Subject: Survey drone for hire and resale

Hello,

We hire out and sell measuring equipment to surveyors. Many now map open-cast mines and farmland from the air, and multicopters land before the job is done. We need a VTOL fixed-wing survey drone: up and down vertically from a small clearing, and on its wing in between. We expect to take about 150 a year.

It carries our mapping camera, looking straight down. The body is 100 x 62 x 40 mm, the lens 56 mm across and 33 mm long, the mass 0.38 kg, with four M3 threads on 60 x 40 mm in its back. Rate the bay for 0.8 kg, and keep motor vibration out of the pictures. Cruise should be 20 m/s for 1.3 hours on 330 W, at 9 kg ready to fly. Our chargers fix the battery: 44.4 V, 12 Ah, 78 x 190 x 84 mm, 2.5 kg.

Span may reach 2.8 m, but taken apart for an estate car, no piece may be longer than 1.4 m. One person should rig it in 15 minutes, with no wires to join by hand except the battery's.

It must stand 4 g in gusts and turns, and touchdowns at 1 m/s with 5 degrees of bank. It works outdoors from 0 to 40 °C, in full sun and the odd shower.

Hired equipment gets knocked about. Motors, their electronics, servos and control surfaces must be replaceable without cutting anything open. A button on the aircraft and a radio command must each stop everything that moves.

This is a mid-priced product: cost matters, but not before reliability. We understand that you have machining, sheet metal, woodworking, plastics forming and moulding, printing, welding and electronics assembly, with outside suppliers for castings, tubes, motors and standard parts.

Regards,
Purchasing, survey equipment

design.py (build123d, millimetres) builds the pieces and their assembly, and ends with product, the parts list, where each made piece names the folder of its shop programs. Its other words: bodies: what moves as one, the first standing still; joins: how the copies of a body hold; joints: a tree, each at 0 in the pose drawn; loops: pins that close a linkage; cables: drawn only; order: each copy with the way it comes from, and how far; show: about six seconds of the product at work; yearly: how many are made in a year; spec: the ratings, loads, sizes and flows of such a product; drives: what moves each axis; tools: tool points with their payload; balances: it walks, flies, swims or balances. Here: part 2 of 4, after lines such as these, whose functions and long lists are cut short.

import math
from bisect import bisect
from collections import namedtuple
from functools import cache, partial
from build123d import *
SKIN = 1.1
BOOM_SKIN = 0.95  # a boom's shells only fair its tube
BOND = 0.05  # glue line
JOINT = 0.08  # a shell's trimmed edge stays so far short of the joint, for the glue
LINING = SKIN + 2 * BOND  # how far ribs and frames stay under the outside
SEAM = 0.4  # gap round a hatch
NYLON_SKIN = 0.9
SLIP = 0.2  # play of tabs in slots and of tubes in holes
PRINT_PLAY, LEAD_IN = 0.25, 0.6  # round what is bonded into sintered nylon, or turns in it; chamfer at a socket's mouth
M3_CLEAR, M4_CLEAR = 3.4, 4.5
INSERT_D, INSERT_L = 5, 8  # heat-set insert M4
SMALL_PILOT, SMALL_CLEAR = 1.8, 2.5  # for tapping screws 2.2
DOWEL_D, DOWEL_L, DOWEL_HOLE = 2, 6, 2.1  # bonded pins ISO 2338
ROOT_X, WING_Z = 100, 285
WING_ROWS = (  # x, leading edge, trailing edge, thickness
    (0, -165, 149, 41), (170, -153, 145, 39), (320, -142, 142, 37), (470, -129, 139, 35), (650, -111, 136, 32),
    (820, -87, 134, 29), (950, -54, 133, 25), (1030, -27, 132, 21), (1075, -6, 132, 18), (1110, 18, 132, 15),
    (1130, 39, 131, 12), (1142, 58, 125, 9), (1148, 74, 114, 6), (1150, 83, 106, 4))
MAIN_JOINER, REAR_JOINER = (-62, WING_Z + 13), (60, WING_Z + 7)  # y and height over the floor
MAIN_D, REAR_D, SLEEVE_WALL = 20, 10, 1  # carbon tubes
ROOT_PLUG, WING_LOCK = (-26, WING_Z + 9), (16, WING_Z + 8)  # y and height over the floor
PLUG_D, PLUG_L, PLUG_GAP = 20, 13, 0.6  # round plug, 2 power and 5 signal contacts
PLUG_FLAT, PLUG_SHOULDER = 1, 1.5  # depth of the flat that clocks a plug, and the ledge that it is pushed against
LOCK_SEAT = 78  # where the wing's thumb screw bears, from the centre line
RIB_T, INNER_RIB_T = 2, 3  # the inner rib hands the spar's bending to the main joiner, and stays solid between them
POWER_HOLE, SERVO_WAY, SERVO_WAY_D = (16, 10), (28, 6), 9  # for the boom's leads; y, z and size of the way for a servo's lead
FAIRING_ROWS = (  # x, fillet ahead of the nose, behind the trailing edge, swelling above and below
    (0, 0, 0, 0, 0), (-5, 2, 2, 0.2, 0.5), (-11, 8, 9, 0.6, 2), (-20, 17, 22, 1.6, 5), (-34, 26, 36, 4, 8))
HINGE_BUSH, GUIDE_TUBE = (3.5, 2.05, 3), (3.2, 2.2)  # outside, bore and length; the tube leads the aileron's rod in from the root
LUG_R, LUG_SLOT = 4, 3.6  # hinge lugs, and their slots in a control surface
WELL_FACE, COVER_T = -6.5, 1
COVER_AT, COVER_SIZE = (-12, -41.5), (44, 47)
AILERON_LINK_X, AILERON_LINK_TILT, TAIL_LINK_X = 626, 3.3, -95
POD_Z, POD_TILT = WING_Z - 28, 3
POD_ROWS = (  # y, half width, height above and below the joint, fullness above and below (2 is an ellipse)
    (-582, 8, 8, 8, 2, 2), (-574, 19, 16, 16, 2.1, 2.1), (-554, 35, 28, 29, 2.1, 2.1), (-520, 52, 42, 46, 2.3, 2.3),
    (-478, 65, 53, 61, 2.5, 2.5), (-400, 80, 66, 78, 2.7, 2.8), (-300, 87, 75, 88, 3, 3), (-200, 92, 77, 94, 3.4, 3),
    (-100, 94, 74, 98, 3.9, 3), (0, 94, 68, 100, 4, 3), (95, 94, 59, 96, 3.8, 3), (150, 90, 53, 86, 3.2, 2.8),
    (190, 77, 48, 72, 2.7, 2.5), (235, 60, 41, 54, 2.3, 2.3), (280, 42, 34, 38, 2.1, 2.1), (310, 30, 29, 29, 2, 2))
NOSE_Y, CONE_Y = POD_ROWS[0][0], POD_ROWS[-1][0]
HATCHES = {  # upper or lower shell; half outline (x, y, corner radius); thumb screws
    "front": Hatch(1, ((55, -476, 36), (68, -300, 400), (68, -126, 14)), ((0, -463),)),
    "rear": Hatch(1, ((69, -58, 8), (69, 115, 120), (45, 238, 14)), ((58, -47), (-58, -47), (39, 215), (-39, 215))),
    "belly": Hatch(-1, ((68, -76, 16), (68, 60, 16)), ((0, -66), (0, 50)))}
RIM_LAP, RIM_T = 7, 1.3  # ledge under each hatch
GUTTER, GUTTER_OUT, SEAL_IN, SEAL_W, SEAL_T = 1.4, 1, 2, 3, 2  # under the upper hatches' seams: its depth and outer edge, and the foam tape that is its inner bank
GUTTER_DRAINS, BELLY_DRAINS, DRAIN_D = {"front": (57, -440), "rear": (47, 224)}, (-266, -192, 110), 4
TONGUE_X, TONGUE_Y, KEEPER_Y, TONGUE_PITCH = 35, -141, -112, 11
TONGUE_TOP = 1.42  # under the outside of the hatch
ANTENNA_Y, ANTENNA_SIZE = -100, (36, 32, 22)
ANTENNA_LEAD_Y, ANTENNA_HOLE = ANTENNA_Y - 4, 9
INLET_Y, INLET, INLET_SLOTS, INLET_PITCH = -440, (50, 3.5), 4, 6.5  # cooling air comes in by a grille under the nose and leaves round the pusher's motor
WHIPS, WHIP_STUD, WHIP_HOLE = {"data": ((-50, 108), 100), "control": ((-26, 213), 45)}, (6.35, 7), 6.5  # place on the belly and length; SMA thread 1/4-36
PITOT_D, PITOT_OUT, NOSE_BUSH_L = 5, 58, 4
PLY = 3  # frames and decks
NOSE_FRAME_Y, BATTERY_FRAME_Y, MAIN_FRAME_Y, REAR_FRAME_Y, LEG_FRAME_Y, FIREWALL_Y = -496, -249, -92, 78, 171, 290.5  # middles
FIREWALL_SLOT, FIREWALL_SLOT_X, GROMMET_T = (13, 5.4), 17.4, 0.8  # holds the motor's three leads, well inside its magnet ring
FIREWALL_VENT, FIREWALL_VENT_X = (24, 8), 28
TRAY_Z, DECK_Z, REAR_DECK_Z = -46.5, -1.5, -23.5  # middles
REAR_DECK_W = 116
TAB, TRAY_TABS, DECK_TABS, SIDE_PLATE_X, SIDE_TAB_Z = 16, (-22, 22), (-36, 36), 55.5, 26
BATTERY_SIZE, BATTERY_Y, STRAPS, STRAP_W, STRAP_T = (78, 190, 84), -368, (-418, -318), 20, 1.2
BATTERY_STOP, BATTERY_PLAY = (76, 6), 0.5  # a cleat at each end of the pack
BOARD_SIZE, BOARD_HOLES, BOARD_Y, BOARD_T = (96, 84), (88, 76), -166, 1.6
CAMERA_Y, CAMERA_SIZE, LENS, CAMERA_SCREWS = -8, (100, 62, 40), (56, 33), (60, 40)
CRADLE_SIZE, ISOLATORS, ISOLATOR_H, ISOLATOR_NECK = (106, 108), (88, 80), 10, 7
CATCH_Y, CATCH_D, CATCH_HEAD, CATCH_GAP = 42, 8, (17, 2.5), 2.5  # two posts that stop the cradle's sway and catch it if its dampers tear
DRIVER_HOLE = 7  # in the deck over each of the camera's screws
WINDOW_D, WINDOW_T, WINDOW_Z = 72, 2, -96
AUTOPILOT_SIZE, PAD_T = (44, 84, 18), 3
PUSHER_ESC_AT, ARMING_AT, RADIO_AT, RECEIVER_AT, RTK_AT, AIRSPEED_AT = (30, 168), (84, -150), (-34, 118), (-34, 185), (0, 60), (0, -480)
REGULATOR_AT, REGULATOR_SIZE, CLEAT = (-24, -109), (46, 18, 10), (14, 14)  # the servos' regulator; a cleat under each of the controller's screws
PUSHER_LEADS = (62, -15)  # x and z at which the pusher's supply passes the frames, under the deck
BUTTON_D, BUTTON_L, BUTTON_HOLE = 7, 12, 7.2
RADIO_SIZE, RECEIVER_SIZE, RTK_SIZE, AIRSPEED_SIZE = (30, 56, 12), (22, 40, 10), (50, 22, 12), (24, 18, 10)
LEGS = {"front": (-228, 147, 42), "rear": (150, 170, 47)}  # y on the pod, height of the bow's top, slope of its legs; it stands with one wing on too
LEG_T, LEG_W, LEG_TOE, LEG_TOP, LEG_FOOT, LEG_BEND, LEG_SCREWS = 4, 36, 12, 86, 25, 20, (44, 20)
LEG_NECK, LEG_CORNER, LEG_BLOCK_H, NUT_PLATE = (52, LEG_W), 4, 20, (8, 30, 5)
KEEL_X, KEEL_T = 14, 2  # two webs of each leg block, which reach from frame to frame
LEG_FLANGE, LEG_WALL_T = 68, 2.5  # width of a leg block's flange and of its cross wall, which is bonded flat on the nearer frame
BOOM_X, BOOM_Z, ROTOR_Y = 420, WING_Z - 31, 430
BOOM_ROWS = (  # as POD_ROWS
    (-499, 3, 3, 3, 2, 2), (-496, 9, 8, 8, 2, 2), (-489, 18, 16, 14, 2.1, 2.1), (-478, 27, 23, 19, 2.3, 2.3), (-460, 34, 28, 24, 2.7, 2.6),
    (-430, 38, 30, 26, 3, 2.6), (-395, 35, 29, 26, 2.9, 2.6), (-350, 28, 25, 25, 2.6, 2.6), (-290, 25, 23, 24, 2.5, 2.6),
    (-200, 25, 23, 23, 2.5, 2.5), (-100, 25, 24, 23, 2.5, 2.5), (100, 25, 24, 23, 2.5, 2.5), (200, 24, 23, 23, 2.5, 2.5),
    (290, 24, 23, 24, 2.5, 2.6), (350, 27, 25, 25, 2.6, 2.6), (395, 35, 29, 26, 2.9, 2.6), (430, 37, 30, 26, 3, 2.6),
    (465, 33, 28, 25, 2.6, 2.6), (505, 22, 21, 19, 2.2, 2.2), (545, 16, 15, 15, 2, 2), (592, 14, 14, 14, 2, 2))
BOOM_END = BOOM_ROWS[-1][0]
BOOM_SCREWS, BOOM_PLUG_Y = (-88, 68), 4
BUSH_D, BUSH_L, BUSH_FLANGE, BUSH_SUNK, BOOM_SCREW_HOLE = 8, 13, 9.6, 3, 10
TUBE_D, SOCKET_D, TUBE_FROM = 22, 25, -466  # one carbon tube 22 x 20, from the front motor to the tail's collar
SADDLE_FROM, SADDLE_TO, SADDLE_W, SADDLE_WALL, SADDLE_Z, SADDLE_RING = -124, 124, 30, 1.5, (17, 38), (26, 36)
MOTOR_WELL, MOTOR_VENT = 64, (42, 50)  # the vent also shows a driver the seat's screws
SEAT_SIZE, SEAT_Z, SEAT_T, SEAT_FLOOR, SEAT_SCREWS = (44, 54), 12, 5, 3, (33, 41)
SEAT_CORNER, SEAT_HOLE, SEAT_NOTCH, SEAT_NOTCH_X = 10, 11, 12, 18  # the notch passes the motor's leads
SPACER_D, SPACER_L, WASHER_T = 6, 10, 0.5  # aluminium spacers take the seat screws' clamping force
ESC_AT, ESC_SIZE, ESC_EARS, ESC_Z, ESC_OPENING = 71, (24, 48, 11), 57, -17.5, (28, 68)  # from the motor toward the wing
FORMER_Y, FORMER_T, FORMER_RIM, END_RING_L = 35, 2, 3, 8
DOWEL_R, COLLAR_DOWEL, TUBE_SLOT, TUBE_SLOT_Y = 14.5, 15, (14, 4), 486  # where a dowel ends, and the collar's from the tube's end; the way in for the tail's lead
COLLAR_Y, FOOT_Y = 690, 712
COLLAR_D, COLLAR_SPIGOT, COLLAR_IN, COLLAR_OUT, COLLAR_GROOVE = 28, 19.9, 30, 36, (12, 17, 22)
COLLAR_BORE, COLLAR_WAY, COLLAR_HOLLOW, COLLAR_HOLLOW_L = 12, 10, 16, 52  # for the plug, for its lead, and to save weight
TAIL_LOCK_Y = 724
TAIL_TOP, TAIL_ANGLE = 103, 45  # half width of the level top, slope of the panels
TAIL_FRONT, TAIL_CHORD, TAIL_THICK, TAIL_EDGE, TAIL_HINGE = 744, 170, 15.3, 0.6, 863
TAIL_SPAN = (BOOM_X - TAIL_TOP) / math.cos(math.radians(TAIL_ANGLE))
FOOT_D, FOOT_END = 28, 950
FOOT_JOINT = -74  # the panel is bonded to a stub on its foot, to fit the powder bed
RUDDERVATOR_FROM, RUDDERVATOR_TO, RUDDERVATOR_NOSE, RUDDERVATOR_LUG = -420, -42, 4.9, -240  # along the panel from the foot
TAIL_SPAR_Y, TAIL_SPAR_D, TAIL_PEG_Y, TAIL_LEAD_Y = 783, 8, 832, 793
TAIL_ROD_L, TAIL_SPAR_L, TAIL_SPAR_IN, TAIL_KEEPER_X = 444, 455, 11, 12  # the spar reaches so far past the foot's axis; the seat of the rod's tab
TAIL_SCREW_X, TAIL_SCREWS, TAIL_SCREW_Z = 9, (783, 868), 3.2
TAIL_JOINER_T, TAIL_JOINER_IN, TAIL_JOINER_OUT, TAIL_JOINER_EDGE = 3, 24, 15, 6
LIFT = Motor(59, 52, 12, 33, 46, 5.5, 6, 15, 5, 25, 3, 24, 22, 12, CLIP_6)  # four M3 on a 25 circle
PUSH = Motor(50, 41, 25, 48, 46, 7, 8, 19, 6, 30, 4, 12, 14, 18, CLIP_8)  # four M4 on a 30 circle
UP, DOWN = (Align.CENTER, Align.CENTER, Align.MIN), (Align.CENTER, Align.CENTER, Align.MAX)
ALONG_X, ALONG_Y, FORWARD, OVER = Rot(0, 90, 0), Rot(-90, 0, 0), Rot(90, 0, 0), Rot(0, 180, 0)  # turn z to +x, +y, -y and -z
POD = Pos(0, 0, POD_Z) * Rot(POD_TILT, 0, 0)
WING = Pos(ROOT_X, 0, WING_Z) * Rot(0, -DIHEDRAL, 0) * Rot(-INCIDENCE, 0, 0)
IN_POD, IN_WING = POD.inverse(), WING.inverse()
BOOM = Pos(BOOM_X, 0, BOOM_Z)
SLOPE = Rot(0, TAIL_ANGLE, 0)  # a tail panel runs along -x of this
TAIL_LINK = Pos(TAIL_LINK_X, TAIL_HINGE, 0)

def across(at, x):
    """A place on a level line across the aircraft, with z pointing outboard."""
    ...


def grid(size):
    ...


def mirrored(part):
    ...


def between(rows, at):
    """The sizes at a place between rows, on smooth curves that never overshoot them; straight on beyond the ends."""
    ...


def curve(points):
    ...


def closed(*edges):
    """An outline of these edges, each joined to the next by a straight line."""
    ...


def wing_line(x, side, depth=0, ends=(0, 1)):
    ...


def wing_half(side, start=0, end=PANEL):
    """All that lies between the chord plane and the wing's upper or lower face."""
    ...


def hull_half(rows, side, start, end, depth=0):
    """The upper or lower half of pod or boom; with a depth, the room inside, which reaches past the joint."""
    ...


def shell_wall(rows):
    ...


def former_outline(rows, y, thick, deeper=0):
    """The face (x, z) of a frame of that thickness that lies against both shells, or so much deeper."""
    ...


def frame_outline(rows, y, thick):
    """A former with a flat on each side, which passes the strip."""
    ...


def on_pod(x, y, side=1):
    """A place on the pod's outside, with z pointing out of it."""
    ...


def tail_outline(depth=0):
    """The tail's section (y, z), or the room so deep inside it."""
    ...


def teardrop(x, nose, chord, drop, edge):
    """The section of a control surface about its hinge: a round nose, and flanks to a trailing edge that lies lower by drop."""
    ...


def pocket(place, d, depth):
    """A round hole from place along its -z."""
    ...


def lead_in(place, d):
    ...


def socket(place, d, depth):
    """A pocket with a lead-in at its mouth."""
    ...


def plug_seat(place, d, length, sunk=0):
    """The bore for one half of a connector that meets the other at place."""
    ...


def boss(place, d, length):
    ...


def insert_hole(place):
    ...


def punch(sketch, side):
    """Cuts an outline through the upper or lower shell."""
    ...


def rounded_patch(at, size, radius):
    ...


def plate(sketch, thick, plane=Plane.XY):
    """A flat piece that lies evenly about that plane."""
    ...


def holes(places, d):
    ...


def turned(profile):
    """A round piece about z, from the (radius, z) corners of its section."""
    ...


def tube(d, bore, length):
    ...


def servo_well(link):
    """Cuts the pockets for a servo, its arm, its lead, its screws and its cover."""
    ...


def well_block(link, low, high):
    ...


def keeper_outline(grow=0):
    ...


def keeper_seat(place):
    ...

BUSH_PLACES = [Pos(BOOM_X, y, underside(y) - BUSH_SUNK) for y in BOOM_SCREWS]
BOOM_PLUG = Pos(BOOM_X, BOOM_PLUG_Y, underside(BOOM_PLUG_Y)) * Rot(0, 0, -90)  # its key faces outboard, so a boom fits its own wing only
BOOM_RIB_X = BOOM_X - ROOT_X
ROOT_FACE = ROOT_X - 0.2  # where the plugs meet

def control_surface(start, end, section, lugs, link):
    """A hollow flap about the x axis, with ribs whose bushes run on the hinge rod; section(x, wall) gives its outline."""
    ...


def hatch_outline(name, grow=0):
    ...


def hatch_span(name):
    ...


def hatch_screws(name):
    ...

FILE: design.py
TONGUES = [on_pod(way * TONGUE_X, TONGUE_Y) for way in (1, -1)]
TONGUE_SCREWS = [place * Pos(way * TONGUE_PITCH / 2, 0, 0) for place in TONGUES for way in (1, -1)]
KEEPER_SCREWS = [on_pod(way * TONGUE_X, KEEPER_Y) * Pos(k * TONGUE_PITCH / 2, 0, 0) for way in (1, -1) for k in (1, -1)]
ANTENNA, BUTTON = on_pod(0, ANTENNA_Y), on_pod(*ARMING_AT, -1)
WHIP_PLACES = {name: on_pod(*at, -1) for name, (at, _) in WHIPS.items()}
SIDE_HOLES = ((MAIN_JOINER, MAIN_D + 2 * SLEEVE_WALL + 0.5), (REAR_JOINER, REAR_D + 2 * SLEEVE_WALL + 0.5), (ROOT_PLUG, PLUG_D + 4), (WING_LOCK, 13))


def hull_shell(rows, side, start, end):
    with BuildPart() as shell:
        add(hull_half(rows, side, start, end))
        add(hull_half(rows, side, start + (SKIN if rows is BOOM_ROWS else -0.5), end + 0.5, shell_wall(rows)), mode=Mode.SUBTRACT)
    return shell.part


def pod_openings(side):
    with BuildSketch() as cuts:
        for name, hatch in HATCHES.items():
            if hatch.side == side:
                add(hatch_outline(name, SEAM))
        if side > 0:
            with Locations((0, ANTENNA_LEAD_Y)):
                Circle(ANTENNA_HOLE / 2)
        else:
            with Locations(*[(0, y) for y, *_ in LEGS.values()]):
                RectangleRounded(LEG_NECK[0] + SEAM, LEG_NECK[1] + SEAM, 4)
            with Locations((0, INLET_Y)), GridLocations(0, INLET_PITCH, 1, INLET_SLOTS):
                SlotOverall(*INLET)
            with Locations(*[(0, y) for y in BELLY_DRAINS]):
                Circle(DRAIN_D / 2)
    return cuts.sketch


def make_upper_pod_shell():
    with BuildPart() as shell:
        add(hull_shell(POD_ROWS, 1, NOSE_Y + JOINT, CONE_Y))
        punch(pod_openings(1), 1)
        for at, d in SIDE_HOLES:
            pocket(IN_POD * across(at, ROOT_X), d, 2 * ROOT_X)
        for place in KEEPER_SCREWS:
            pocket(place * Pos(0, 0, 2), SMALL_CLEAR, 5)
    return shell.part


def make_lower_pod_shell():
    with BuildPart() as shell:
        add(hull_shell(POD_ROWS, -1, NOSE_Y + JOINT, CONE_Y))
        punch(pod_openings(-1), -1)
        pocket(BUTTON * Pos(0, 0, 2), BUTTON_HOLE, 5)
        for place in WHIP_PLACES.values():
            pocket(place * Pos(0, 0, 2), WHIP_HOLE, 5)
    return shell.part


def hatch_layer(name, outside, inside, outline):
    """The part of the pod's wall, between two depths, that lies within an outline."""
    side, (start, end) = HATCHES[name].side, hatch_span(name)
    with BuildPart() as layer:
        extrude(Pos(0, 0, 8 * side) * outline, amount=120, dir=(0, 0, side))
        add(hull_half(POD_ROWS, side, start, end, outside), mode=Mode.INTERSECT)
        add(hull_half(POD_ROWS, side, start, end, inside), mode=Mode.SUBTRACT)
    return layer.part


def hatch_cover(name):
    """The upper hatches are tapped M4: their necked screws stay in them, lift them when undone, and are their handles."""
    with BuildPart() as cover:
        add(hatch_layer(name, 0, SKIN, hatch_outline(name)))
        for place in hatch_screws(name):
            pocket(place * Pos(0, 0, 2), 4 if name in GUTTER_DRAINS else M4_CLEAR, 5)
    return cover.part


def make_front_hatch():
    with BuildPart() as cover:
        add(hatch_cover("front"))
        for place in TONGUE_SCREWS:
            pocket(place * Pos(0, 0, 2), SMALL_CLEAR, 5)
    return cover.part


def make_rear_hatch():
    return hatch_cover("rear")


def make_camera_hatch():
    """Belly hatch with a flat seat for the window."""
    with BuildPart() as cover:
        add(hatch_cover("belly"))
        boss(Pos(0, CAMERA_Y, WINDOW_Z + WINDOW_T), WINDOW_D + 4, 7)
        pocket(Pos(0, CAMERA_Y, WINDOW_Z) * OVER, WINDOW_D + 2 * SLIP, 5)
        pocket(Pos(0, CAMERA_Y, WINDOW_Z), WINDOW_D - 8, 12)
    return cover.part


def window_outline():
    with BuildSketch() as pane:
        Circle(WINDOW_D / 2)
    return pane.sketch


def make_camera_window():
    return plate(window_outline(), WINDOW_T)


def hatch_band(name, outer, inner):
    """The band between two offsets of a hatch's outline."""
    with BuildSketch() as band:
        add(hatch_outline(name, outer))
        add(hatch_outline(name, inner), mode=Mode.SUBTRACT)
    return band.sketch


def hatch_rim(name, keepers=()):
    """The ledge that is bonded under the edge of an opening, with a boss for each screw. On top of the pod it is sunk to a gutter, which drains down the pod's sides."""
    sunk = GUTTER if name in GUTTER_DRAINS else 0
    with BuildSketch() as band:
        add(hatch_band(name, RIM_LAP, -RIM_LAP))
        with Locations(*HATCHES[name].screws):
            Circle(9)
        for x in keepers:
            with Locations((x, KEEPER_Y - 3)):
                RectangleRounded(TONGUE_PITCH + 10, 18, 4)
    with BuildSketch() as gutter:
        add(hatch_outline(name, GUTTER_OUT))
        holes(HATCHES[name].screws, 10)
    with BuildPart() as rim:
        add(hatch_layer(name, LINING, LINING + sunk + RIM_T, band.sketch))
        if sunk:
            add(hatch_layer(name, SKIN / 2, LINING + sunk, gutter.sketch), mode=Mode.SUBTRACT)
            add(hatch_layer(name, LINING + RIM_T, 2 * (LINING + RIM_T), hatch_band(name, RIM_LAP + 1, GUTTER_OUT + 2)), mode=Mode.SUBTRACT)
            x, y = GUTTER_DRAINS[name]
            for way in (1, -1):
                pocket(on_pod(way * x, y), DRAIN_D / 2, 6)
        for place in hatch_screws(name):
            boss(place * Pos(0, 0, -LINING - RIM_T / 2), 9, INSERT_L)
            pocket(place, INSERT_D, 12)
        for place in KEEPER_SCREWS if keepers else ():
            boss(place * Pos(0, 0, -LINING - RIM_T / 2), 6, 5)
            pocket(place, SMALL_PILOT, 8)
    return rim.part


def hatch_seal(name):
    """Foam tape on the rim, drawn at its free thickness."""
    return hatch_layer(name, LINING + GUTTER - SEAL_T, LINING + GUTTER, hatch_band(name, -SEAL_IN, -SEAL_IN - SEAL_W))


def make_front_rim():
    return hatch_rim("front", (TONGUE_X, -TONGUE_X))


def make_rear_rim():
    return hatch_rim("rear")


def make_belly_rim():
    return hatch_rim("belly")


def make_hatch_tongue():
    """Screwed under the front hatch. Its lip is cranked, and bears on the rim only under the seam, so the hatch swings up 20 degrees. z = 0 is the hatch's outside."""
    below, seam = LINING + GUTTER + RIM_T + 0.6, HATCHES["front"].corners[-1][1] - TONGUE_Y
    crank = below + 3.2
    with BuildPart() as tongue:
        with BuildSketch(Plane.YZ):
            Polygon((-4, -crank), (1, -crank - 2.5), (8.5, -crank - 2.5), (seam + 1, -below - 2), (seam + 1, -below), (seam - 0.5, -below), (8, -crank), (4, -crank),
                    (4, -TONGUE_TOP), (-4, -TONGUE_TOP), align=None)
        extrude(amount=TONGUE_PITCH / 2 + 4, both=True)
        with GridLocations(TONGUE_PITCH, 0, 2, 1):
            Hole(SMALL_PILOT / 2)
    return tongue.part


def fairing_section(row, wall=0):
    x, ahead, behind, above, below = row
    front, back, thick = WING_ROWS[0][1:]
    ends = (0.12, 0.92) if wall else (0, 1)
    points = wing_line(0, 1, wall, ends)[::-1] + wing_line(0, -1, wall, ends)[0 if wall else 1:]
    stretch = (back + behind - front + ahead) / (back - front)
    points = [Vector(x, front - ahead + (p.Y - front) * stretch, p.Z * (1 + (above * 1.5 if k < 17 else below * 3) / thick)) for k, p in enumerate(points)]
    return closed(curve(points[:17]), curve(points[17:])) if wall else closed(curve(points))


@cache
def make_left_root_fairing():
    """Blends the wing into the pod, and carries the sleeves, the socket and the lock's seat."""
    with BuildPart() as fairing:
        add(Solid.make_loft([fairing_section(row) for row in FAIRING_ROWS]))
        add(Solid.make_loft([fairing_section((row[0] - 1.8, *row[1:]), 1.3) for row in FAIRING_ROWS]), mode=Mode.SUBTRACT)
        for at, d in SIDE_HOLES[:2]:
            boss(IN_WING * across(at, ROOT_X - 1.2), d + 3, 25)
        add(IN_WING * POD * hull_half(POD_ROWS, 1, -220, 215, -BOND), mode=Mode.SUBTRACT)
        boss(IN_WING * across(ROOT_PLUG, ROOT_X - 1.2), PLUG_D + 3.4, PLUG_L + PLUG_SHOULDER - 1)
        boss(IN_WING * across(WING_LOCK, ROOT_X - 1.2), 12.4, ROOT_X - 1.2 - LOCK_SEAT)
        for at, d in ((MAIN_JOINER, MAIN_D + 2 * SLEEVE_WALL + PRINT_PLAY), (REAR_JOINER, REAR_D + 2 * SLEEVE_WALL + PRINT_PLAY), (WING_LOCK, M4_CLEAR)):
            pocket(IN_WING * across(at, ROOT_X + 2), d, 40)
        plug_seat(IN_WING * across(ROOT_PLUG, ROOT_FACE), PLUG_D, PLUG_L)
    return fairing.part


def make_right_root_fairing():
    return mirrored(make_left_root_fairing())


NOSE_BUSH_PROFILE = ((PITOT_D / 2 + BOND, -6), (5.1, -6), (5.6, -5.5), (5.6, 0), (8, 0), (8, 0.5), (4, NOSE_BUSH_L), (PITOT_D / 2 + BOND, NOSE_BUSH_L))


def make_nose_bush():
    return turned(NOSE_BUSH_PROFILE)


PITOT_L = NOSE_FRAME_Y + 12 - NOSE_Y + NOSE_BUSH_L + PITOT_OUT


def make_pitot_tube():
    with BuildPart() as probe:
        Cylinder(PITOT_D / 2, PITOT_L, align=UP)
        fillet(probe.edges().sort_by(Axis.Z)[-1], 1.5)
        Hole(0.75)
    return probe.part


def window(at, size, radius=8):
    with Locations(at):
        RectangleRounded(*size, radius, mode=Mode.SUBTRACT)


def tab_slots(xs, z):
    with Locations(*[(x, z) for x in xs]):
        Rectangle(TAB + SLIP, PLY + SLIP, mode=Mode.SUBTRACT)


def side_slots():
    with Locations((SIDE_PLATE_X, SIDE_TAB_Z - 12), (-SIDE_PLATE_X, SIDE_TAB_Z - 12)):
        Rectangle(PLY + SLIP, TAB + SLIP, mode=Mode.SUBTRACT)


def nose_frame_outline():
    with BuildSketch() as frame:
        add(frame_outline(POD_ROWS, NOSE_FRAME_Y, PLY))
        Circle((PITOT_D + SLIP) / 2, mode=Mode.SUBTRACT)
        for way in (1, -1):
            window((way * 26, 0), (36, 56), 15)
        tab_slots((0,), TRAY_Z)
    return frame.sketch


def battery_frame_outline():
    """An open cradle for the tray, which leaves the way to the battery free."""
    with BuildSketch() as frame:
        add(frame_outline(POD_ROWS, BATTERY_FRAME_Y, PLY))
        window((0, TRAY_Z - PLY / 2 + 100), (144, 200), 6)
        window((0, 90), (240, 100), 1)
        window((0, -62), (90, 14), 6.5)
    return frame.sketch


def main_frame_outline():
    with BuildSketch() as frame:
        add(frame_outline(POD_ROWS, MAIN_FRAME_Y, PLY))
        window((0, 34), (92, 52), 12)
        window((0, -24), (144, 28), 12)
        window((0, -69), (96, 26), 12)
        for way in (1, -1):
            window((way * 72, 22), (18, 44), 8)
        tab_slots(TRAY_TABS, TRAY_Z)
        tab_slots(DECK_TABS, DECK_Z)
        side_slots()
    return frame.sketch


def rear_frame_outline():
    with BuildSketch() as frame:
        add(frame_outline(POD_ROWS, REAR_FRAME_Y, PLY))
        window((0, 58), (92, 100), 12)
        window((0, 90), (240, 100), 1)
        window((0, -54), (116, 42), 18)
        window((0, -12), (50, 12), 5.5)
        window(PUSHER_LEADS, (18, 10), 4.5)
        tab_slots(DECK_TABS, DECK_Z)
        tab_slots(DECK_TABS, REAR_DECK_Z)
        side_slots()
    return frame.sketch


def leg_frame_outline():
    """An open cradle for the rear deck, which spreads the rear bow's load into the belly."""
    with BuildSketch() as frame:
        add(frame_outline(POD_ROWS, LEG_FRAME_Y, PLY))
        with Locations((0, REAR_DECK_Z - PLY / 2)):
            Rectangle(REAR_DECK_W + SLIP, 200, align=(Align.CENTER, Align.MIN), mode=Mode.SUBTRACT)
        window((0, 78), (240, 100), 1)
        window((0, -48), (100, 26), 12)
    return frame.sketch


def motor_holes(motor):
    return [(motor.circle / 2 * math.cos(a), motor.circle / 2 * math.sin(a)) for a in (math.radians(45 + 90 * k) for k in range(4))]


def firewall_outline():
    with BuildSketch() as wall:
        add(former_outline(POD_ROWS, FIREWALL_Y, PLY))
        Circle(7, mode=Mode.SUBTRACT)
        with Locations(*motor_holes(PUSH)):
            Circle(M4_CLEAR / 2, mode=Mode.SUBTRACT)
        with Locations((FIREWALL_SLOT_X, 0)):
            SlotOverall(*FIREWALL_SLOT, rotation=90, mode=Mode.SUBTRACT)
        with GridLocations(2 * FIREWALL_VENT_X, 0, 2, 1):
            SlotOverall(*FIREWALL_VENT, rotation=90, mode=Mode.SUBTRACT)
        with Locations((0, 22)):
            SlotOverall(22, 8, mode=Mode.SUBTRACT)
        tab_slots((0,), REAR_DECK_Z)
    return wall.sketch


def make_nose_frame():
    return plate(nose_frame_outline(), PLY, Plane.XZ)


def make_battery_frame():
    return plate(battery_frame_outline(), PLY, Plane.XZ)


def make_main_frame():
    return plate(main_frame_outline(), PLY, Plane.XZ)


def make_rear_frame():
    return plate(rear_frame_outline(), PLY, Plane.XZ)


def make_leg_frame():
    return plate(leg_frame_outline(), PLY, Plane.XZ)


def make_firewall():
    return plate(firewall_outline(), PLY, Plane.XZ)


def tabs(xs, y):
    with Locations(*[(x, y) for x in xs]):
        Rectangle(TAB, PLY)


BOARD_SCREWS = [(x, BOARD_Y + y) for x, y in grid(BOARD_HOLES)]
ISOLATOR_PLACES = [(x, CAMERA_Y + y) for x, y in grid(ISOLATORS)]
CAMERA_SCREW_PLACES = [(x, CAMERA_Y + y) for x, y in grid(CAMERA_SCREWS)]
CATCHES = [(0, CAMERA_Y + way * CATCH_Y) for way in (-1, 1)]
PUSHER_ESC_SCREWS = [(PUSHER_ESC_AT[0], PUSHER_ESC_AT[1] + way * ESC_EARS / 2) for way in (-1, 1)]
COAX_WAYS = [(RADIO_AT[0], RADIO_AT[1] + RADIO_SIZE[1] / 2 + 9), WHIPS["control"][0]]


def battery_tray_outline():
    front, back = NOSE_FRAME_Y + PLY / 2, MAIN_FRAME_Y - PLY / 2
    half = ((26, front), (44, -465), (52, -435), (54, back))
    with BuildSketch() as tray:
        Polygon(*half, *[(-x, y) for x, y in half[::-1]], align=None)
        tabs((0,), NOSE_FRAME_Y)
        tabs(TRAY_TABS, MAIN_FRAME_Y)
        for y in STRAPS:
            for way in (1, -1):
                window((way * (BATTERY_SIZE[0] / 2 + 1.5), y), (3, STRAP_W + 2), 0.9)
        for y in (STRAPS[0], BATTERY_Y, STRAPS[1] + 12):
            window((0, y), (54, 38), 10)
        for way in (1, -1):
            window((way * 31, BOARD_Y), (24, 56), 10)  # cools the board
        holes(BOARD_SCREWS, M3_CLEAR)
    return tray.sketch


def deck_outline():
    front, back = MAIN_FRAME_Y + PLY / 2, REAR_FRAME_Y - PLY / 2
    with BuildSketch() as deck:
        with Locations((0, (front + back) / 2)):
            Rectangle(2 * SIDE_PLATE_X + 14, back - front)
        tabs(DECK_TABS, MAIN_FRAME_Y)
        tabs(DECK_TABS, REAR_FRAME_Y)
        holes(ISOLATOR_PLACES, ISOLATOR_NECK)
        holes(CAMERA_SCREW_PLACES, DRIVER_HOLE)
        holes(CATCHES, CATCH_D - 2 + SLIP)
        window((0, -72), (70, 22), 8)
        window((0, CAMERA_Y), (26, 56), 8)
    return deck.sketch


def rear_deck_outline():
    """Its middle is left free, as a driver's way to the pusher motor's screws."""
    front, back = REAR_FRAME_Y + PLY / 2, FIREWALL_Y - PLY / 2
    half = ((REAR_DECK_W / 2, front), (REAR_DECK_W / 2, LEG_FRAME_Y + 5), (16, back))
    with BuildSketch() as deck:
        Polygon(*half, *[(-x, y) for x, y in half[::-1]], align=None)
        tabs(DECK_TABS, REAR_FRAME_Y)
        tabs((0,), FIREWALL_Y)
        holes(PUSHER_ESC_SCREWS, SMALL_PILOT)
        holes(COAX_WAYS, 10)
        window((0, 124), (20, 70), 8)
        window((0, 225), (26, 76), 10)
    return deck.sketch


def cleat_outline():
    with BuildSketch() as cleat:
        RectangleRounded(*CLEAT, 2)
        holes([(0, 0)], SMALL_PILOT)
    return cleat.sketch


def in_pod(at):
    p = (IN_POD * across(at, 0)).position
    return p.Y, p.Z


def side_plate_outline():
    """Hangs the decks on the wing's two sleeves."""
    front, back, floor = MAIN_FRAME_Y + PLY / 2, REAR_FRAME_Y - PLY / 2, DECK_Z + PLY / 2
    main, rear = in_pod(MAIN_JOINER), in_pod(REAR_JOINER)
    with BuildSketch() as side:
        Polygon((front, floor), (back, floor), (back, rear[1] + 12), (rear[0] - 12, rear[1] + 12), (rear[0] - 24, 18), (main[0] + 26, 18), (main[0] + 15, main[1] + 4), (main[0], main[1] + 15.5), (front, main[1] + 15.5), align=None)
        with Locations(main):
            Circle(15.5)
        with Locations((MAIN_FRAME_Y, SIDE_TAB_Z - 12), (REAR_FRAME_Y, SIDE_TAB_Z - 12)):
            Rectangle(PLY, TAB)
        holes([main], MAIN_D + 2 * SLEEVE_WALL + SLIP)
        holes([rear], REAR_D + 2 * SLEEVE_WALL + SLIP)
    return side.sketch


def cradle_outline():
    with BuildSketch() as cradle:
        RectangleRounded(*CRADLE_SIZE, 8)
        holes(grid(ISOLATORS), ISOLATOR_NECK)
        holes(grid(CAMERA_SCREWS), M3_CLEAR)
        holes([(0, way * CATCH_Y) for way in (1, -1)], CATCH_D + 2 * CATCH_GAP)
        window((0, 0), (44, 56), 10)
    return cradle.sketch


def pad_outline():
    return rounded_patch((0, 0), AUTOPILOT_SIZE[:2], 4)


def make_battery_tray():
    return plate(battery_tray_outline(), PLY)


def make_battery_stop():
    return plate(rounded_patch((0, 0), BATTERY_STOP, 1), PLY)


def make_avionics_deck():
    return plate(deck_outline(), PLY)


def make_rear_deck():
    return plate(rear_deck_outline(), PLY)


def make_controller_cleat():
    return plate(cleat_outline(), PLY)


def make_side_plate():
    return plate(side_plate_outline(), PLY, Plane.YZ)


def make_camera_cradle():
    return plate(cradle_outline(), PLY)


def make_camera_catch():
    """Bonded into the deck, whose underside is z = 0."""
    low, (head, thick), peg = -ISOLATOR_H - PLY - CATCH_GAP, CATCH_HEAD, CATCH_D / 2 - 1
    return turned(((0, low - thick), (head / 2, low - thick), (head / 2, low), (CATCH_D / 2, low), (CATCH_D / 2, 0), (peg, 0), (peg, PLY - 0.6), (peg - 0.4, PLY - 0.2), (0, PLY - 0.2)))


def make_damping_pad():
    return plate(pad_outline(), PAD_T)


def leg_place(name):
    """The middle of a bow's top face; it is level with the floor."""
    y, high, _ = LEGS[name]
    tilt = math.radians(POD_TILT)
    return Pos(0, y / math.cos(tilt) - (high - POD_Z) * math.tan(tilt), high)

def leg_block(name):
    """Its neck stands out through the belly."""
    y, seat = LEGS[name][0], IN_POD * leg_place(name)
    frames, deck = ((BATTERY_FRAME_Y, MAIN_FRAME_Y), TRAY_Z) if name == "front" else ((REAR_FRAME_Y, LEG_FRAME_Y), REAR_DECK_Z)
    front, back, top = frames[0] + PLY / 2 + BOND, frames[1] - PLY / 2 - BOND, deck - PLY / 2 - BOND
    room = partial(hull_half, POD_ROWS, -1, front - 10, back + 10)
    with BuildSketch(Plane.YZ) as keel:
        with Locations((front, top)):
            Rectangle(back - front, 80, align=(Align.MIN, Align.MAX))
        count = round((back - front) / 44)
        for at in (front + (back - front) * (k + 0.5) / count for k in range(count)):
            floor = max(LINING - between(POD_ROWS, at)[2], seat.position.Z + LEG_BLOCK_H if abs(at - y) < LEG_W else -100)
            holes([(at, (top + floor) / 2)], min(top - floor - 12, (back - front) / count - 10))
    with BuildPart() as block:
        with Locations((0, y, -50)):
            Box(LEG_FLANGE, 2 * min(y - front, back - y), 60, align=DOWN)  # flange
        add(room(LINING + 2), mode=Mode.SUBTRACT)
        with Locations((0, front + LEG_WALL_T / 2 if name == "front" else back - LEG_WALL_T / 2, top)):
            Box(LEG_FLANGE, LEG_WALL_T, 80, align=DOWN)  # cross wall
        for way in (1, -1):
            extrude(Pos(way * KEEL_X, 0, 0) * keel.sketch, amount=KEEL_T / 2, both=True)
        add(room(LINING), mode=Mode.INTERSECT)
        with BuildPart():
            extrude(Pos(0, 0, top) * rounded_patch((0, y), LEG_NECK, 4), amount=100, dir=(0, 0, -1))
            with Locations(seat):
                Box(100, 100, LEG_BLOCK_H, align=UP, mode=Mode.INTERSECT)
        with Locations(seat * Pos(0, 0, 2.5)):
            Box(2 * KEEL_X - KEEL_T - 1, LEG_W - 6, LEG_BLOCK_H, align=UP, mode=Mode.SUBTRACT)
        for x, dy in grid(LEG_SCREWS):
            pocket(seat * Pos(x, dy, 0) * OVER, M4_CLEAR, LEG_BLOCK_H + 1)
    return block.part


def make_front_leg_block():
    return leg_block("front")


def make_rear_leg_block():
    return leg_block("rear")


def leg_path(name):
    """The corners of a bow's middle line, from one foot to the other; z = 0 is its top face."""
    drop = LEGS[name][1] - LEG_T
    knee = LEG_TOP / 2 + drop / math.tan(math.radians(LEGS[name][2]))
    half = [(LEG_TOP / 2, -LEG_T / 2), (knee, -drop - LEG_T / 2), (knee + LEG_FOOT, -drop - LEG_T / 2)]
    return [(-x, z) for x, z in half[::-1]] + half


def leg_taper(name):
    """The x between which a leg runs straight, and narrows from the bow's width to the toe's."""
    angle = math.radians(LEGS[name][2])
    bend = (LEG_BEND + LEG_T / 2) * math.tan(angle / 2) * math.cos(angle)
    (shoulder, _), (knee, _) = leg_path(name)[3:5]
    return shoulder + bend, knee - bend


def bow_outline(shoulder, knee, end):
    """A bow's strip with its four holes; it narrows between shoulder and knee."""
    half = [(shoulder, LEG_W / 2), (knee, LEG_TOE / 2), (end, LEG_TOE / 2)]
    edge = [(-x, y) for x, y in half[::-1]] + half
    with BuildSketch() as strip:
        Polygon(*[(x, -y) for x, y in edge], *edge[::-1], align=None)
        fillet([v for group in (0, -1) for v in strip.vertices().group_by(Axis.X)[group]], LEG_CORNER)
        holes(grid(LEG_SCREWS), M4_CLEAR)
    return strip.sketch


def leg(name):
    """A tapered spring of 7075-T6: touching down at 1 m/s, it gives 24 and has a quarter of its strength to spare."""
    with BuildPart() as bow:
        with BuildSketch(Plane.XZ):
            with BuildLine():
                FilletPolyline(*leg_path(name), radius=LEG_BEND + LEG_T / 2)
            trace(line_width=LEG_T)
        extrude(amount=LEG_W, both=True)
        extrude(bow_outline(*leg_taper(name), leg_path(name)[-1][0]), amount=2 * LEGS[name][1], both=True, mode=Mode.INTERSECT)
    return bow.part


def make_front_landing_bow():
    return leg("front")


def make_rear_landing_bow():
    return leg("rear")


NUT_PLATE_HOLES = [(0, way * LEG_SCREWS[1] / 2) for way in (1, -1)]


def nut_plate_outline():
    return rounded_patch((0, 0), NUT_PLATE[:2], 2)


def make_bow_nut_plate():
    """Bonded on a leg block."""
    with BuildPart() as nut_plate:
        add(plate(nut_plate_outline(), NUT_PLATE[2]))
        with Locations(*NUT_PLATE_HOLES):
            Hole(2)  # M4
    return nut_plate.part


def make_power_board():
    with BuildPart() as board:
        with BuildSketch():
            RectangleRounded(*BOARD_SIZE, 3)
            holes(grid(BOARD_HOLES), 3.2)
        extrude(amount=BOARD_T)
    return board.part


# ---------------------------------------------------------------- booms
def boom_openings(side):
    with BuildSketch() as cuts:
        with Locations((0, ROTOR_Y), (0, -ROTOR_Y)):
            if side > 0:
                Circle(MOTOR_WELL / 2)
            else:
                RectangleRounded(*MOTOR_VENT, 6)
        if side > 0:
            with Locations((0, (SADDLE_FROM + SADDLE_TO) / 2)):
                SlotOverall(SADDLE_TO - SADDLE_FROM + SEAM, SADDLE_W + SEAM, rotation=90)
        else:  # the controllers' fins lie in the rotors' wash
            with Locations((0, ROTOR_Y - ESC_AT), (0, ESC_AT - ROTOR_Y)):
                RectangleRounded(*ESC_OPENING, 5)
    return cuts.sketch


def boom_shell(side):
    with BuildPart() as shell:
        add(hull_shell(BOOM_ROWS, side, BOOM_ROWS[0][0], BOOM_END))
        punch(boom_openings(side), side)
    return shell.part


def make_upper_boom_shell():
    return boom_shell(1)


def make_lower_boom_shell():
    return boom_shell(-1)


def boom_former(y, at):
    """A ring on an upright spoke for the boom's station y, standing at y = at; the leads pass beside the tube."""
    with BuildSketch(Plane.XZ.offset(-at)) as former:
        add(frame_outline(BOOM_ROWS, y, FORMER_T))
        with BuildSketch(mode=Mode.SUBTRACT):
            add(former_outline(BOOM_ROWS, y, FORMER_T, FORMER_RIM))
            Rectangle(2 * FORMER_RIM, 100, mode=Mode.SUBTRACT)
    with BuildPart() as ring:
        extrude(former.sketch, amount=FORMER_T / 2, both=True)
    return ring.part


def dowel_place(y, r=DOWEL_R):
    """On the tube's underside, with z pointing down."""
    return Pos(0, y, -r) * OVER


def tube_seat(start, end, dowel):
    """The bore for the boom's tube, and the hole for the dowel that clocks and places a piece on it."""
    boss(dowel_place(dowel), 6, DOWEL_R - TUBE_D / 2)
    pocket(Pos(0, end + 1, 0) * ALONG_Y, TUBE_D + PRINT_PLAY, end - start + 2)
    for place in (Pos(0, end, 0) * ALONG_Y, Pos(0, start, 0) * FORWARD):
        lead_in(place * Pos(0, 0, LEAD_IN / 3), TUBE_D + PRINT_PLAY)
    pocket(dowel_place(dowel), DOWEL_HOLE, DOWEL_L)


TUBE_DOWELS = ((-ROTOR_Y, DOWEL_R), (BOOM_SCREWS[1], DOWEL_R), (ROTOR_Y, DOWEL_R), (COLLAR_Y - COLLAR_DOWEL, TUBE_D / 2))


def make_boom_tube():
    """The dowels' holes lie in one line; the tail's lead goes in by a slot at the height of the axis, where bending asks nothing."""
    with BuildPart() as spar:
        with Locations(Pos(0, TUBE_FROM, 0) * ALONG_Y):
            add(tube(TUBE_D, TUBE_D - 2, COLLAR_Y - TUBE_FROM))
        for y, r in TUBE_DOWELS:
            pocket(dowel_place(y, r), DOWEL_HOLE, DOWEL_L)
        with BuildSketch(Plane.YZ):
            with Locations((TUBE_SLOT_Y, 0)):
                SlotOverall(*TUBE_SLOT)
        extrude(amount=TUBE_D, both=True, mode=Mode.SUBTRACT)
    return spar.part


def nacelle_frame(way):
    """A sleeve on the boom's tube that carries a motor's seat and its controller."""
    ears = [ESC_AT + side * ESC_EARS / 2 for side in (-1, 1)]
    start, end = -FORMER_Y - FORMER_T / 2, ears[1] + 5
    with BuildPart() as frame:
        boss(Pos(0, end, 0) * ALONG_Y, SOCKET_D, end - start)
        with BuildSketch(Plane.XY.offset(SEAT_Z)):
            with GridLocations(0, SEAT_SCREWS[1], 1, 2):
                SlotCenterToCenter(SEAT_SCREWS[0], SPACER_D + 3.6)
        extrude(amount=-SPACER_L)
        for y in ears:
            boss(Pos(0, y, ESC_Z) * OVER, 7, -ESC_Z - TUBE_D / 2)
        for y in (FORMER_Y, -FORMER_Y):
            add(boom_former(way * (ROTOR_Y - y), y))
        tube_seat(start, end, 0)
        extrude(Pos(0, 0, SEAT_Z) * rounded_patch((0, 0), [size + 2 for size in SEAT_SIZE], SEAT_CORNER), amount=5, mode=Mode.SUBTRACT)
        for y, long in ((0, SEAT_SCREWS[1] - 12), (ESC_AT, ESC_EARS - 12)):  # open on top, for the motor's screws and for lightness
            with Locations((0, y, 0)):
                Box(2 * SOCKET_D, long, SOCKET_D, align=UP, mode=Mode.SUBTRACT)
        for x, y in grid(SEAT_SCREWS):
            pocket(Pos(x, y, SEAT_Z), SPACER_D + SLIP, SPACER_L)
        for y in ears:
            pocket(Pos(0, y, ESC_Z) * OVER, SMALL_PILOT, 5.6)
    return frame.part


def make_front_nacelle_frame():
    return nacelle_frame(-1)


def make_rear_nacelle_frame():
    return nacelle_frame(1)


END_RING_D = 2 * (BOOM_ROWS[-1][1] - BOOM_SKIN - 2 * BOND)


def make_boom_end_ring():
    """Bonded into the end of the shells."""
    bore, outside = (TUBE_D + PRINT_PLAY) / 2, END_RING_D / 2
    return turned(((bore, 0), (outside, 0), (outside, END_RING_L), (bore + LEAD_IN, END_RING_L), (bore, END_RING_L - LEAD_IN)))


def motor_seat_outline():
    with BuildSketch() as seat:
        RectangleRounded(*SEAT_SIZE, SEAT_CORNER)
        with GridLocations(2 * (SEAT_NOTCH_X + SEAT_NOTCH / 2), 0, 2, 1):
            RectangleRounded(SEAT_NOTCH, SEAT_NOTCH, 3, mode=Mode.SUBTRACT)
    return seat.sketch


def make_motor_seat():
    """A recess centres the motor's base."""
    with BuildPart() as seat:
        extrude(motor_seat_outline(), amount=SEAT_T)
        pocket(Pos(0, 0, SEAT_T), LIFT.base + SLIP, SEAT_T - SEAT_FLOOR)
        Hole(SEAT_HOLE / 2)
        with Locations(*motor_holes(LIFT)):
            Hole(M3_CLEAR / 2)
        with Locations(*grid(SEAT_SCREWS)):
            Hole(1.5)  # M3
    return seat.part


@cache
def make_left_saddle():
    """Two rings on the boom's tube, and a hollow blade that seats them under the wing."""
    middle, long, (low, high), (ring_d, ring_l) = (SADDLE_FROM + SADDLE_TO) / 2, SADDLE_TO - SADDLE_FROM, SADDLE_Z, SADDLE_RING
    to_boom, start, end = BOOM.inverse(), BOOM_SCREWS[0] - ring_l / 2, BOOM_SCREWS[1] + ring_l / 2
    plug = to_boom * BOOM_PLUG
    with BuildPart() as saddle:
        with BuildSketch(Plane.XY.offset(low)):
            with Locations((0, middle)):
                SlotOverall(long, SADDLE_W, rotation=90)
                SlotOverall(long - 2 * SADDLE_WALL, SADDLE_W - 2 * SADDLE_WALL, rotation=90, mode=Mode.SUBTRACT)
        extrude(amount=high - low)
        for y in BOOM_SCREWS:
            boss(Pos(0, y + ring_l / 2, 0) * ALONG_Y, ring_d, ring_l)
            with BuildSketch(Plane.XZ.offset(-y)):
                Polygon((-ring_d / 2 + 1, 0), (ring_d / 2 - 1, 0), (SADDLE_W / 2 - 1, low), (SADDLE_W / 2 - 1, high), (1 - SADDLE_W / 2, high), (1 - SADDLE_W / 2, low), align=None)
            extrude(amount=6.5, both=True)
        boss(Pos(0, BOOM_PLUG_Y, high), SADDLE_W - 2, high - plug.position.Z + PLUG_L + PLUG_SHOULDER)
        add(to_boom * WING * wing_half(-1, BOOM_RIB_X - 25, BOOM_RIB_X + 25), mode=Mode.SUBTRACT)
        split(bisect_by=Plane(to_boom * WING * Pos(0, 0, -3)), keep=Keep.BOTTOM)
        for y in (start + FORMER_T, end - FORMER_T):
            add(boom_former(y, y))
        tube_seat(start, end, BOOM_SCREWS[1])
        plug_seat(plug, PLUG_D, PLUG_L)
        with Locations(plug * Pos(0, 0, -PLUG_L)):
            Box(PLUG_D - 5, SADDLE_W - 2 * SADDLE_WALL - 1, 5, align=DOWN, mode=Mode.SUBTRACT)  # the leads leave to both sides
        for place in BUSH_PLACES:
            pocket(to_boom * place * OVER, BUSH_D + SLIP, 10)
            insert_hole(to_boom * place)
    return saddle.part


def make_right_saddle():
    return mirrored(make_left_saddle())


COLLAR_L = FOOT_Y - COLLAR_Y
COLLAR_END, TAIL_PLUG_L, DRILL_POINT = COLLAR_L + COLLAR_OUT, 12, math.tan(math.radians(20))
COLLAR_PROFILE = (
    (COLLAR_HOLLOW / 2, -COLLAR_IN), (COLLAR_SPIGOT / 2 - 0.8, -COLLAR_IN), (COLLAR_SPIGOT / 2, 0.8 - COLLAR_IN), (COLLAR_SPIGOT / 2, 0),
    (COLLAR_D / 2 - 1, 0), (COLLAR_D / 2, 1), (COLLAR_D / 2, COLLAR_GROOVE[0]), (COLLAR_GROOVE[2] / 2, COLLAR_GROOVE[0]),
    (COLLAR_GROOVE[2] / 2, COLLAR_GROOVE[1]), (COLLAR_D / 2, COLLAR_GROOVE[1]), (COLLAR_D / 2, COLLAR_L), (COLLAR_SPIGOT / 2, COLLAR_L),
    (COLLAR_SPIGOT / 2, COLLAR_END - 0.8), (COLLAR_SPIGOT / 2 - 0.8, COLLAR_END), (COLLAR_BORE / 2, COLLAR_END),
    (COLLAR_BORE / 2, COLLAR_END - TAIL_PLUG_L), (COLLAR_WAY / 2, COLLAR_END - TAIL_PLUG_L - DRILL_POINT * (COLLAR_BORE - COLLAR_WAY) / 2),
    (COLLAR_WAY / 2, COLLAR_HOLLOW_L - COLLAR_IN + DRILL_POINT * (COLLAR_HOLLOW - COLLAR_WAY) / 2), (COLLAR_HOLLOW / 2, COLLAR_HOLLOW_L - COLLAR_IN))


def make_tail_collar():
    """Bonded and dowelled into the boom's tube; the tail's foot slides on its other end. z points aft, +y down."""
    with BuildPart() as collar:
        add(turned(COLLAR_PROFILE))
        pocket(Pos(0, COLLAR_D / 2, TAIL_LOCK_Y - COLLAR_Y) * ALONG_Y, 4, COLLAR_D / 2 - 3)  # M4
        pocket(Pos(0, TUBE_D / 2, -COLLAR_DOWEL) * ALONG_Y, DOWEL_HOLE, DOWEL_L)
    return collar.part


# ---------------------------------------------------------------- tail
MITRE = Plane((0, 0, 0), z_dir=(math.cos(math.radians(TAIL_ANGLE / 2)), 0, -math.sin(math.radians(TAIL_ANGLE / 2))))
KNEE = Pos(TAIL_TOP, 0, 0) * SLOPE  # the top of a panel, seen from the middle of the level top
TAIL_PLUG_Y, TAIL_PLUG_D = COLLAR_Y + COLLAR_END, COLLAR_BORE - 2 * BOND
TAIL_PLUG = BOOM * Pos(0, TAIL_PLUG_Y, 0) * ALONG_Y
TAIL_KEEPER = across((TAIL_HINGE, 0), TAIL_KEEPER_X)
TAIL_SPAR_BORE = TAIL_SPAR_D - 2


def tail_length(start, end, face):
    return Solid.extrude(Plane.YZ.offset(start) * face, (end - start, 0, 0))


def tail_bays(spans, back):
    """Hollows the tail between its ribs, from the nose back to y = back."""
    room = (tail_outline(NYLON_SKIN) & Face.make_rect(2 * back, 40)).face()
    for a, b in spans:
        add(tail_length(a, b, room), mode=Mode.SUBTRACT)


@cache
def tail_side():
    """The sloping panel with the foot that plugs onto the boom; the origin lies on the boom's axis."""
    r, top = FOOT_D / 2, -TAIL_SPAN
    well = (TAIL_LINK_X + COVER_AT[0] - COVER_SIZE[0] / 2 - 3, TAIL_LINK_X + COVER_AT[0] + COVER_SIZE[0] / 2 + 3)
    ribs = (top + 8, -330, RUDDERVATOR_LUG, well[0] - 20, FOOT_JOINT - 0.8, FOOT_JOINT + 0.8, -r - 2)
    with BuildPart() as panel:
        add(tail_length(top - 10, 0, tail_outline()))
        split(bisect_by=Plane(Pos(top, 0, 0) * SLOPE.inverse() * MITRE.location), keep=Keep.TOP)
        tail_bays([(a + 0.6, b - 0.6) for a, b in zip(ribs, ribs[1:]) if b - a > 2], TAIL_HINGE - RUDDERVATOR_NOSE - 1.8)
        with Locations(((RUDDERVATOR_TO - r - 5) / 2, TAIL_HINGE + 12, 0), ((top + RUDDERVATOR_FROM + 3) / 2, TAIL_HINGE + 12, 0)):
            Box(16, 26, 3, mode=Mode.SUBTRACT)
            Box(5, 60, 4, mode=Mode.SUBTRACT, align=(Align.CENTER, Align.MAX, Align.CENTER))
        add(well_block(TAIL_LINK, WELL_FACE, 5.3))
        servo_well(TAIL_LINK)
        with BuildPart(mode=Mode.SUBTRACT):  # cove for the ruddervator, less the middle hinge lug
            boss(Pos(RUDDERVATOR_TO + 1, TAIL_HINGE, 0) * ALONG_X, 2 * RUDDERVATOR_NOSE + 1.4, RUDDERVATOR_TO - RUDDERVATOR_FROM + 2)
            with Locations(((RUDDERVATOR_FROM + RUDDERVATOR_TO) / 2, TAIL_HINGE - 3.6, 0)):
                Box(RUDDERVATOR_TO - RUDDERVATOR_FROM + 2, 80, 30, align=(Align.CENTER, Align.MIN, Align.CENTER))
        with BuildSketch(Plane.YZ.offset(RUDDERVATOR_LUG)):
            with Locations((TAIL_HINGE - 1.4, 0)):
                SlotCenterToCenter(2.8, 2 * LUG_R - 0.4)
        extrude(amount=RIB_T / 2, both=True)
        with BuildSketch():  # the foot
            Polygon((0, FOOT_Y), (r, FOOT_Y), (r, FOOT_END - 30), (r - 1.5, FOOT_END - 12), (r - 5, FOOT_END - 3), (r - 9, FOOT_END), (0, FOOT_END), align=None)
        revolve(axis=Axis.Y)
        socket(Pos(0, FOOT_Y, 0) * FORWARD, COLLAR_SPIGOT + PRINT_PLAY, COLLAR_OUT + PLUG_GAP)
        with BuildPart(mode=Mode.SUBTRACT):  # its hollow, less a post across it for the spar and one for the hinge rod
            boss(Pos(0, FOOT_END - 30, 0) * ALONG_Y, FOOT_D - 2.4, FOOT_END - 30 - TAIL_PLUG_Y - TAIL_PLUG_L - PLUG_SHOULDER)
            pocket(across((TAIL_SPAR_Y, 0), r), TAIL_SPAR_D + 3, FOOT_D)
            extrude(TAIL_KEEPER * keeper_outline(1.5), amount=-7, both=True, mode=Mode.SUBTRACT)
            pocket(TAIL_KEEPER, HINGE_BUSH[0] + 3, FOOT_D)
        plug_seat(SLOPE.inverse() * BOOM.inverse() * TAIL_PLUG * OVER, TAIL_PLUG_D, TAIL_PLUG_L, PLUG_GAP)
        pocket(across((TAIL_SPAR_Y, 0), TAIL_SPAR_IN), TAIL_SPAR_D + PRINT_PLAY, TAIL_SPAN + 2 * r)
        pocket(Pos(well[0] - 5, TAIL_PEG_Y, 0) * ALONG_X, TAIL_SPAR_BORE, TAIL_SPAN)  # peg, and the way out for powder
        pocket(Pos(0, TAIL_LEAD_Y, 0) * ALONG_X, SERVO_WAY_D, 3 - FOOT_JOINT)  # servo lead
        pocket(TAIL_KEEPER, HINGE_BUSH[0] + SLIP, TAIL_ROD_L)
        keeper_seat(TAIL_KEEPER)
        pocket(SLOPE.inverse() * Pos(0, TAIL_LOCK_Y, -r - 1) * OVER, M4_CLEAR, 6)
        pocket(SLOPE.inverse() * Pos(0, TAIL_LOCK_Y, 0.8 - r), 10, 3)
    return panel.part


def tail_side_length(keep):
    with BuildPart() as length:
        add(tail_side())
        split(bisect_by=Plane.YZ.offset(FOOT_JOINT), keep=keep)
    return length.part


def make_left_tail_foot():
    return tail_side_length(Keep.TOP)


def make_left_tail_panel():
    return tail_side_length(Keep.BOTTOM)


def make_right_tail_foot():
    return mirrored(make_left_tail_foot())


def make_right_tail_panel():
    return mirrored(make_left_tail_panel())


def tail_joiner_outline():
    front, back = TAIL_SCREWS[0] - TAIL_JOINER_EDGE, TAIL_SCREWS[1] + TAIL_JOINER_EDGE
    with BuildSketch() as joiner:
        with Locations(((TAIL_JOINER_OUT - TAIL_JOINER_IN) / 2, (front + back) / 2)):
            RectangleRounded(TAIL_JOINER_IN + TAIL_JOINER_OUT, back - front, 4)
        window(((TAIL_JOINER_OUT - TAIL_JOINER_IN) / 2, (front + back) / 2), (TAIL_JOINER_IN + TAIL_JOINER_OUT - 12, back - front - 28), 6)
    return joiner.sketch


def make_tail_joiner():
    """Bonded into the right half of the top."""
    with BuildPart() as joiner:
        add(plate(tail_joiner_outline(), TAIL_JOINER_T))
        with Locations(*[(TAIL_SCREW_X, y) for y in TAIL_SCREWS]):
            Hole(1.5)  # M3
    return joiner.part


def tail_top(deep):
    """Half of the level top, with a slot so deep for the joiner, and two pegs for the panel."""
    with BuildPart() as top:
        add(tail_length(0, TAIL_TOP + 10, tail_outline()))
        split(bisect_by=Plane(Pos(TAIL_TOP, 0, 0) * MITRE.location), keep=Keep.BOTTOM)
        tail_bays([(deep + 2, TAIL_TOP - 8)], TAIL_FRONT + TAIL_CHORD)
        tail_bays([(1.5, deep + 3)], TAIL_SCREWS[0] - TAIL_JOINER_EDGE - 2)
        with Locations((0, sum(TAIL_SCREWS) / 2, 0)):
            Box(2 * deep + 1, TAIL_SCREWS[1] - TAIL_SCREWS[0] + 2 * TAIL_JOINER_EDGE + SLIP, TAIL_JOINER_T + PRINT_PLAY, mode=Mode.SUBTRACT)
            Box(2 * deep + 6, TAIL_SCREWS[1] - TAIL_SCREWS[0] - 24, 7, mode=Mode.SUBTRACT)
        for y in (TAIL_SPAR_Y, TAIL_PEG_Y):
            boss(KNEE * Pos(18, y, 0) * ALONG_X, TAIL_SPAR_BORE - PRINT_PLAY, 20)
    return top.part


def make_left_tail_top():
    with BuildPart() as top:
        add(tail_top(TAIL_JOINER_OUT))
        for y in TAIL_SCREWS:
            pocket(Pos(TAIL_SCREW_X, y, TAIL_SCREW_Z) * OVER, 6.4, 10)
            pocket(Pos(TAIL_SCREW_X, y, TAIL_SCREW_Z), M3_CLEAR, 6.7)
    return top.part


def make_right_tail_top():
    return mirrored(tail_top(TAIL_JOINER_IN))


def ruddervator_section(x, wall):
    chord = TAIL_FRONT + TAIL_CHORD - TAIL_HINGE
    return teardrop(x, RUDDERVATOR_NOSE - wall, chord - (8 if wall else 0), 0, 0.4 if wall else TAIL_EDGE)


@cache
def make_left_ruddervator():
    return control_surface(RUDDERVATOR_FROM, RUDDERVATOR_TO, ruddervator_section, [RUDDERVATOR_LUG], Pos(TAIL_LINK_X, 0, 0))


def make_right_ruddervator():
    return mirrored(make_left_ruddervator())


# ---------------------------------------------------------------- motors: z from the mounting face
def stack_start(motor):
    return motor.base_t + 4


def motor_bearings(motor):
    """The heights of the two bearings."""
    return 2, stack_start(motor) + motor.stack + 2 - motor.bearing_w


def motor_base(motor):
    top = stack_start(motor) + motor.stack + 2
    with BuildPart() as base:
        Cylinder(motor.base / 2, motor.base_t, align=UP)
        with PolarLocations(motor.base / 2, 4):
            Cylinder(motor.notch / 2, 3 * motor.base_t, mode=Mode.SUBTRACT)  # air and leads
        Cylinder(motor.bearing / 2 + 2, top, align=UP)
        Hole(motor.bearing / 2 - 1)
        pocket(Pos(0, 0, motor_bearings(motor)[0] + motor.bearing_w), motor.bearing, 10)
        pocket(Pos(0, 0, top), motor.bearing, motor.bearing_w)
        for x, y in motor_holes(motor):
            pocket(Pos(x, y, 0) * OVER, motor.screw, motor.base_t)
    return base.part


def motor_stator(motor):
    """Laminations with a coil on each tooth."""
    r, hub = motor.stator / 2, motor.bearing / 2 + 2
    coil = 0.4 * (r - hub)
    with BuildPart() as stator:
        with BuildSketch(Plane.XY.offset(stack_start(motor))):
            Circle(r)
            Circle(hub, mode=Mode.SUBTRACT)
            with PolarLocations(r, motor.slots):
                Rectangle(2 * coil + 4, 1, mode=Mode.SUBTRACT)
        extrude(amount=motor.stack)
        with BuildSketch(Plane.XY.offset(stack_start(motor) - 2)):
            with PolarLocations(r - 1.5 - coil / 2, motor.slots, 180 / motor.slots):
                Rectangle(coil, 2 * math.pi * (r - 1.5 - coil) / motor.slots - 1.4)
        extrude(amount=motor.stack + 4)
    return stator.part


def ring_top(motor):
    return stack_start(motor) + motor.stack + 2


def motor_ring(motor):
    """The steel ring with its magnets, 0.3 from the stator."""
    with BuildPart() as ring:
        with BuildSketch(Plane.XY.offset(motor.base_t + 1)):
            Circle(motor.bell / 2)
            Circle(motor.stator / 2 + 2.1, mode=Mode.SUBTRACT)
        extrude(amount=ring_top(motor) - motor.base_t - 1)
        with BuildSketch(Plane.XY.offset(stack_start(motor))):
            Circle(motor.stator / 2 + 2.2)
            Circle(motor.stator / 2 + 0.3, mode=Mode.SUBTRACT)
            with PolarLocations(motor.stator / 2 + 1, motor.poles):
                Rectangle(4, 1.5, mode=Mode.SUBTRACT)
        extrude(amount=motor.stack)
    return ring.part


def groove_start(motor):
    return motor_bearings(motor)[0] - motor.clip.slot


def motor_circlip(motor):
    """On the shaft behind the base's bearing; it holds the bell against the propeller's pull."""
    clip = motor.clip
    inner, eye_x = clip.groove / 2, (clip.gap + clip.lug_w) / 2
    eye_y = math.sqrt((inner + clip.lug - clip.hole) ** 2 - eye_x ** 2)
    with BuildPart() as ring:
        with BuildSketch(Plane.XY.offset(groove_start(motor))):
            with Locations((0, 0.2 * clip.back)):
                Circle(inner + 0.8 * clip.back)
            with Locations((-eye_x, -0.6 * inner), (eye_x, -0.6 * inner)):
                Rectangle(clip.lug_w, inner + clip.lug, align=(Align.CENTER, Align.MAX))
            Circle(inner + clip.lug, mode=Mode.INTERSECT)
            Circle(inner, mode=Mode.SUBTRACT)
            Rectangle(clip.gap, inner + 2 * clip.lug, align=(Align.CENTER, Align.MAX), mode=Mode.SUBTRACT)
            holes([(-eye_x, -eye_y), (eye_x, -eye_y)], clip.hole)  # for the pliers
        extrude(amount=clip.thick)
    return ring.part


def motor_bell(motor):
    """The bell's cap with the shaft."""
    r, low, high, shaft = motor.bell / 2, ring_top(motor), motor.height, motor.shaft / 2 - 0.01
    with BuildPart() as bell:
        add(turned(((0, 0.5), (shaft, 0.5), (shaft, low), (shaft + 1.2, low), (shaft + 1.2, low + 1), (10, low + 1), (10, high - 5), (r - 5, high - 6), (r - 2, low + 1.5),
                    (r - 2, low), (r, low), (r, low + 2.5), (r - 4, high - 4), (11, high - 2), (11, high), (0, high))))
        with Locations((0, 0, high)), PolarLocations((r + 8) / 2, 6):
            Cylinder(2.5, 16, mode=Mode.SUBTRACT)  # vents
        with BuildSketch(Plane.XY.offset(groove_start(motor))):
            Circle(motor.shaft)
            Circle(motor.clip.groove / 2, mode=Mode.SUBTRACT)
        extrude(amount=motor.clip.slot, mode=Mode.SUBTRACT)  # the circlip's groove
    return bell.part
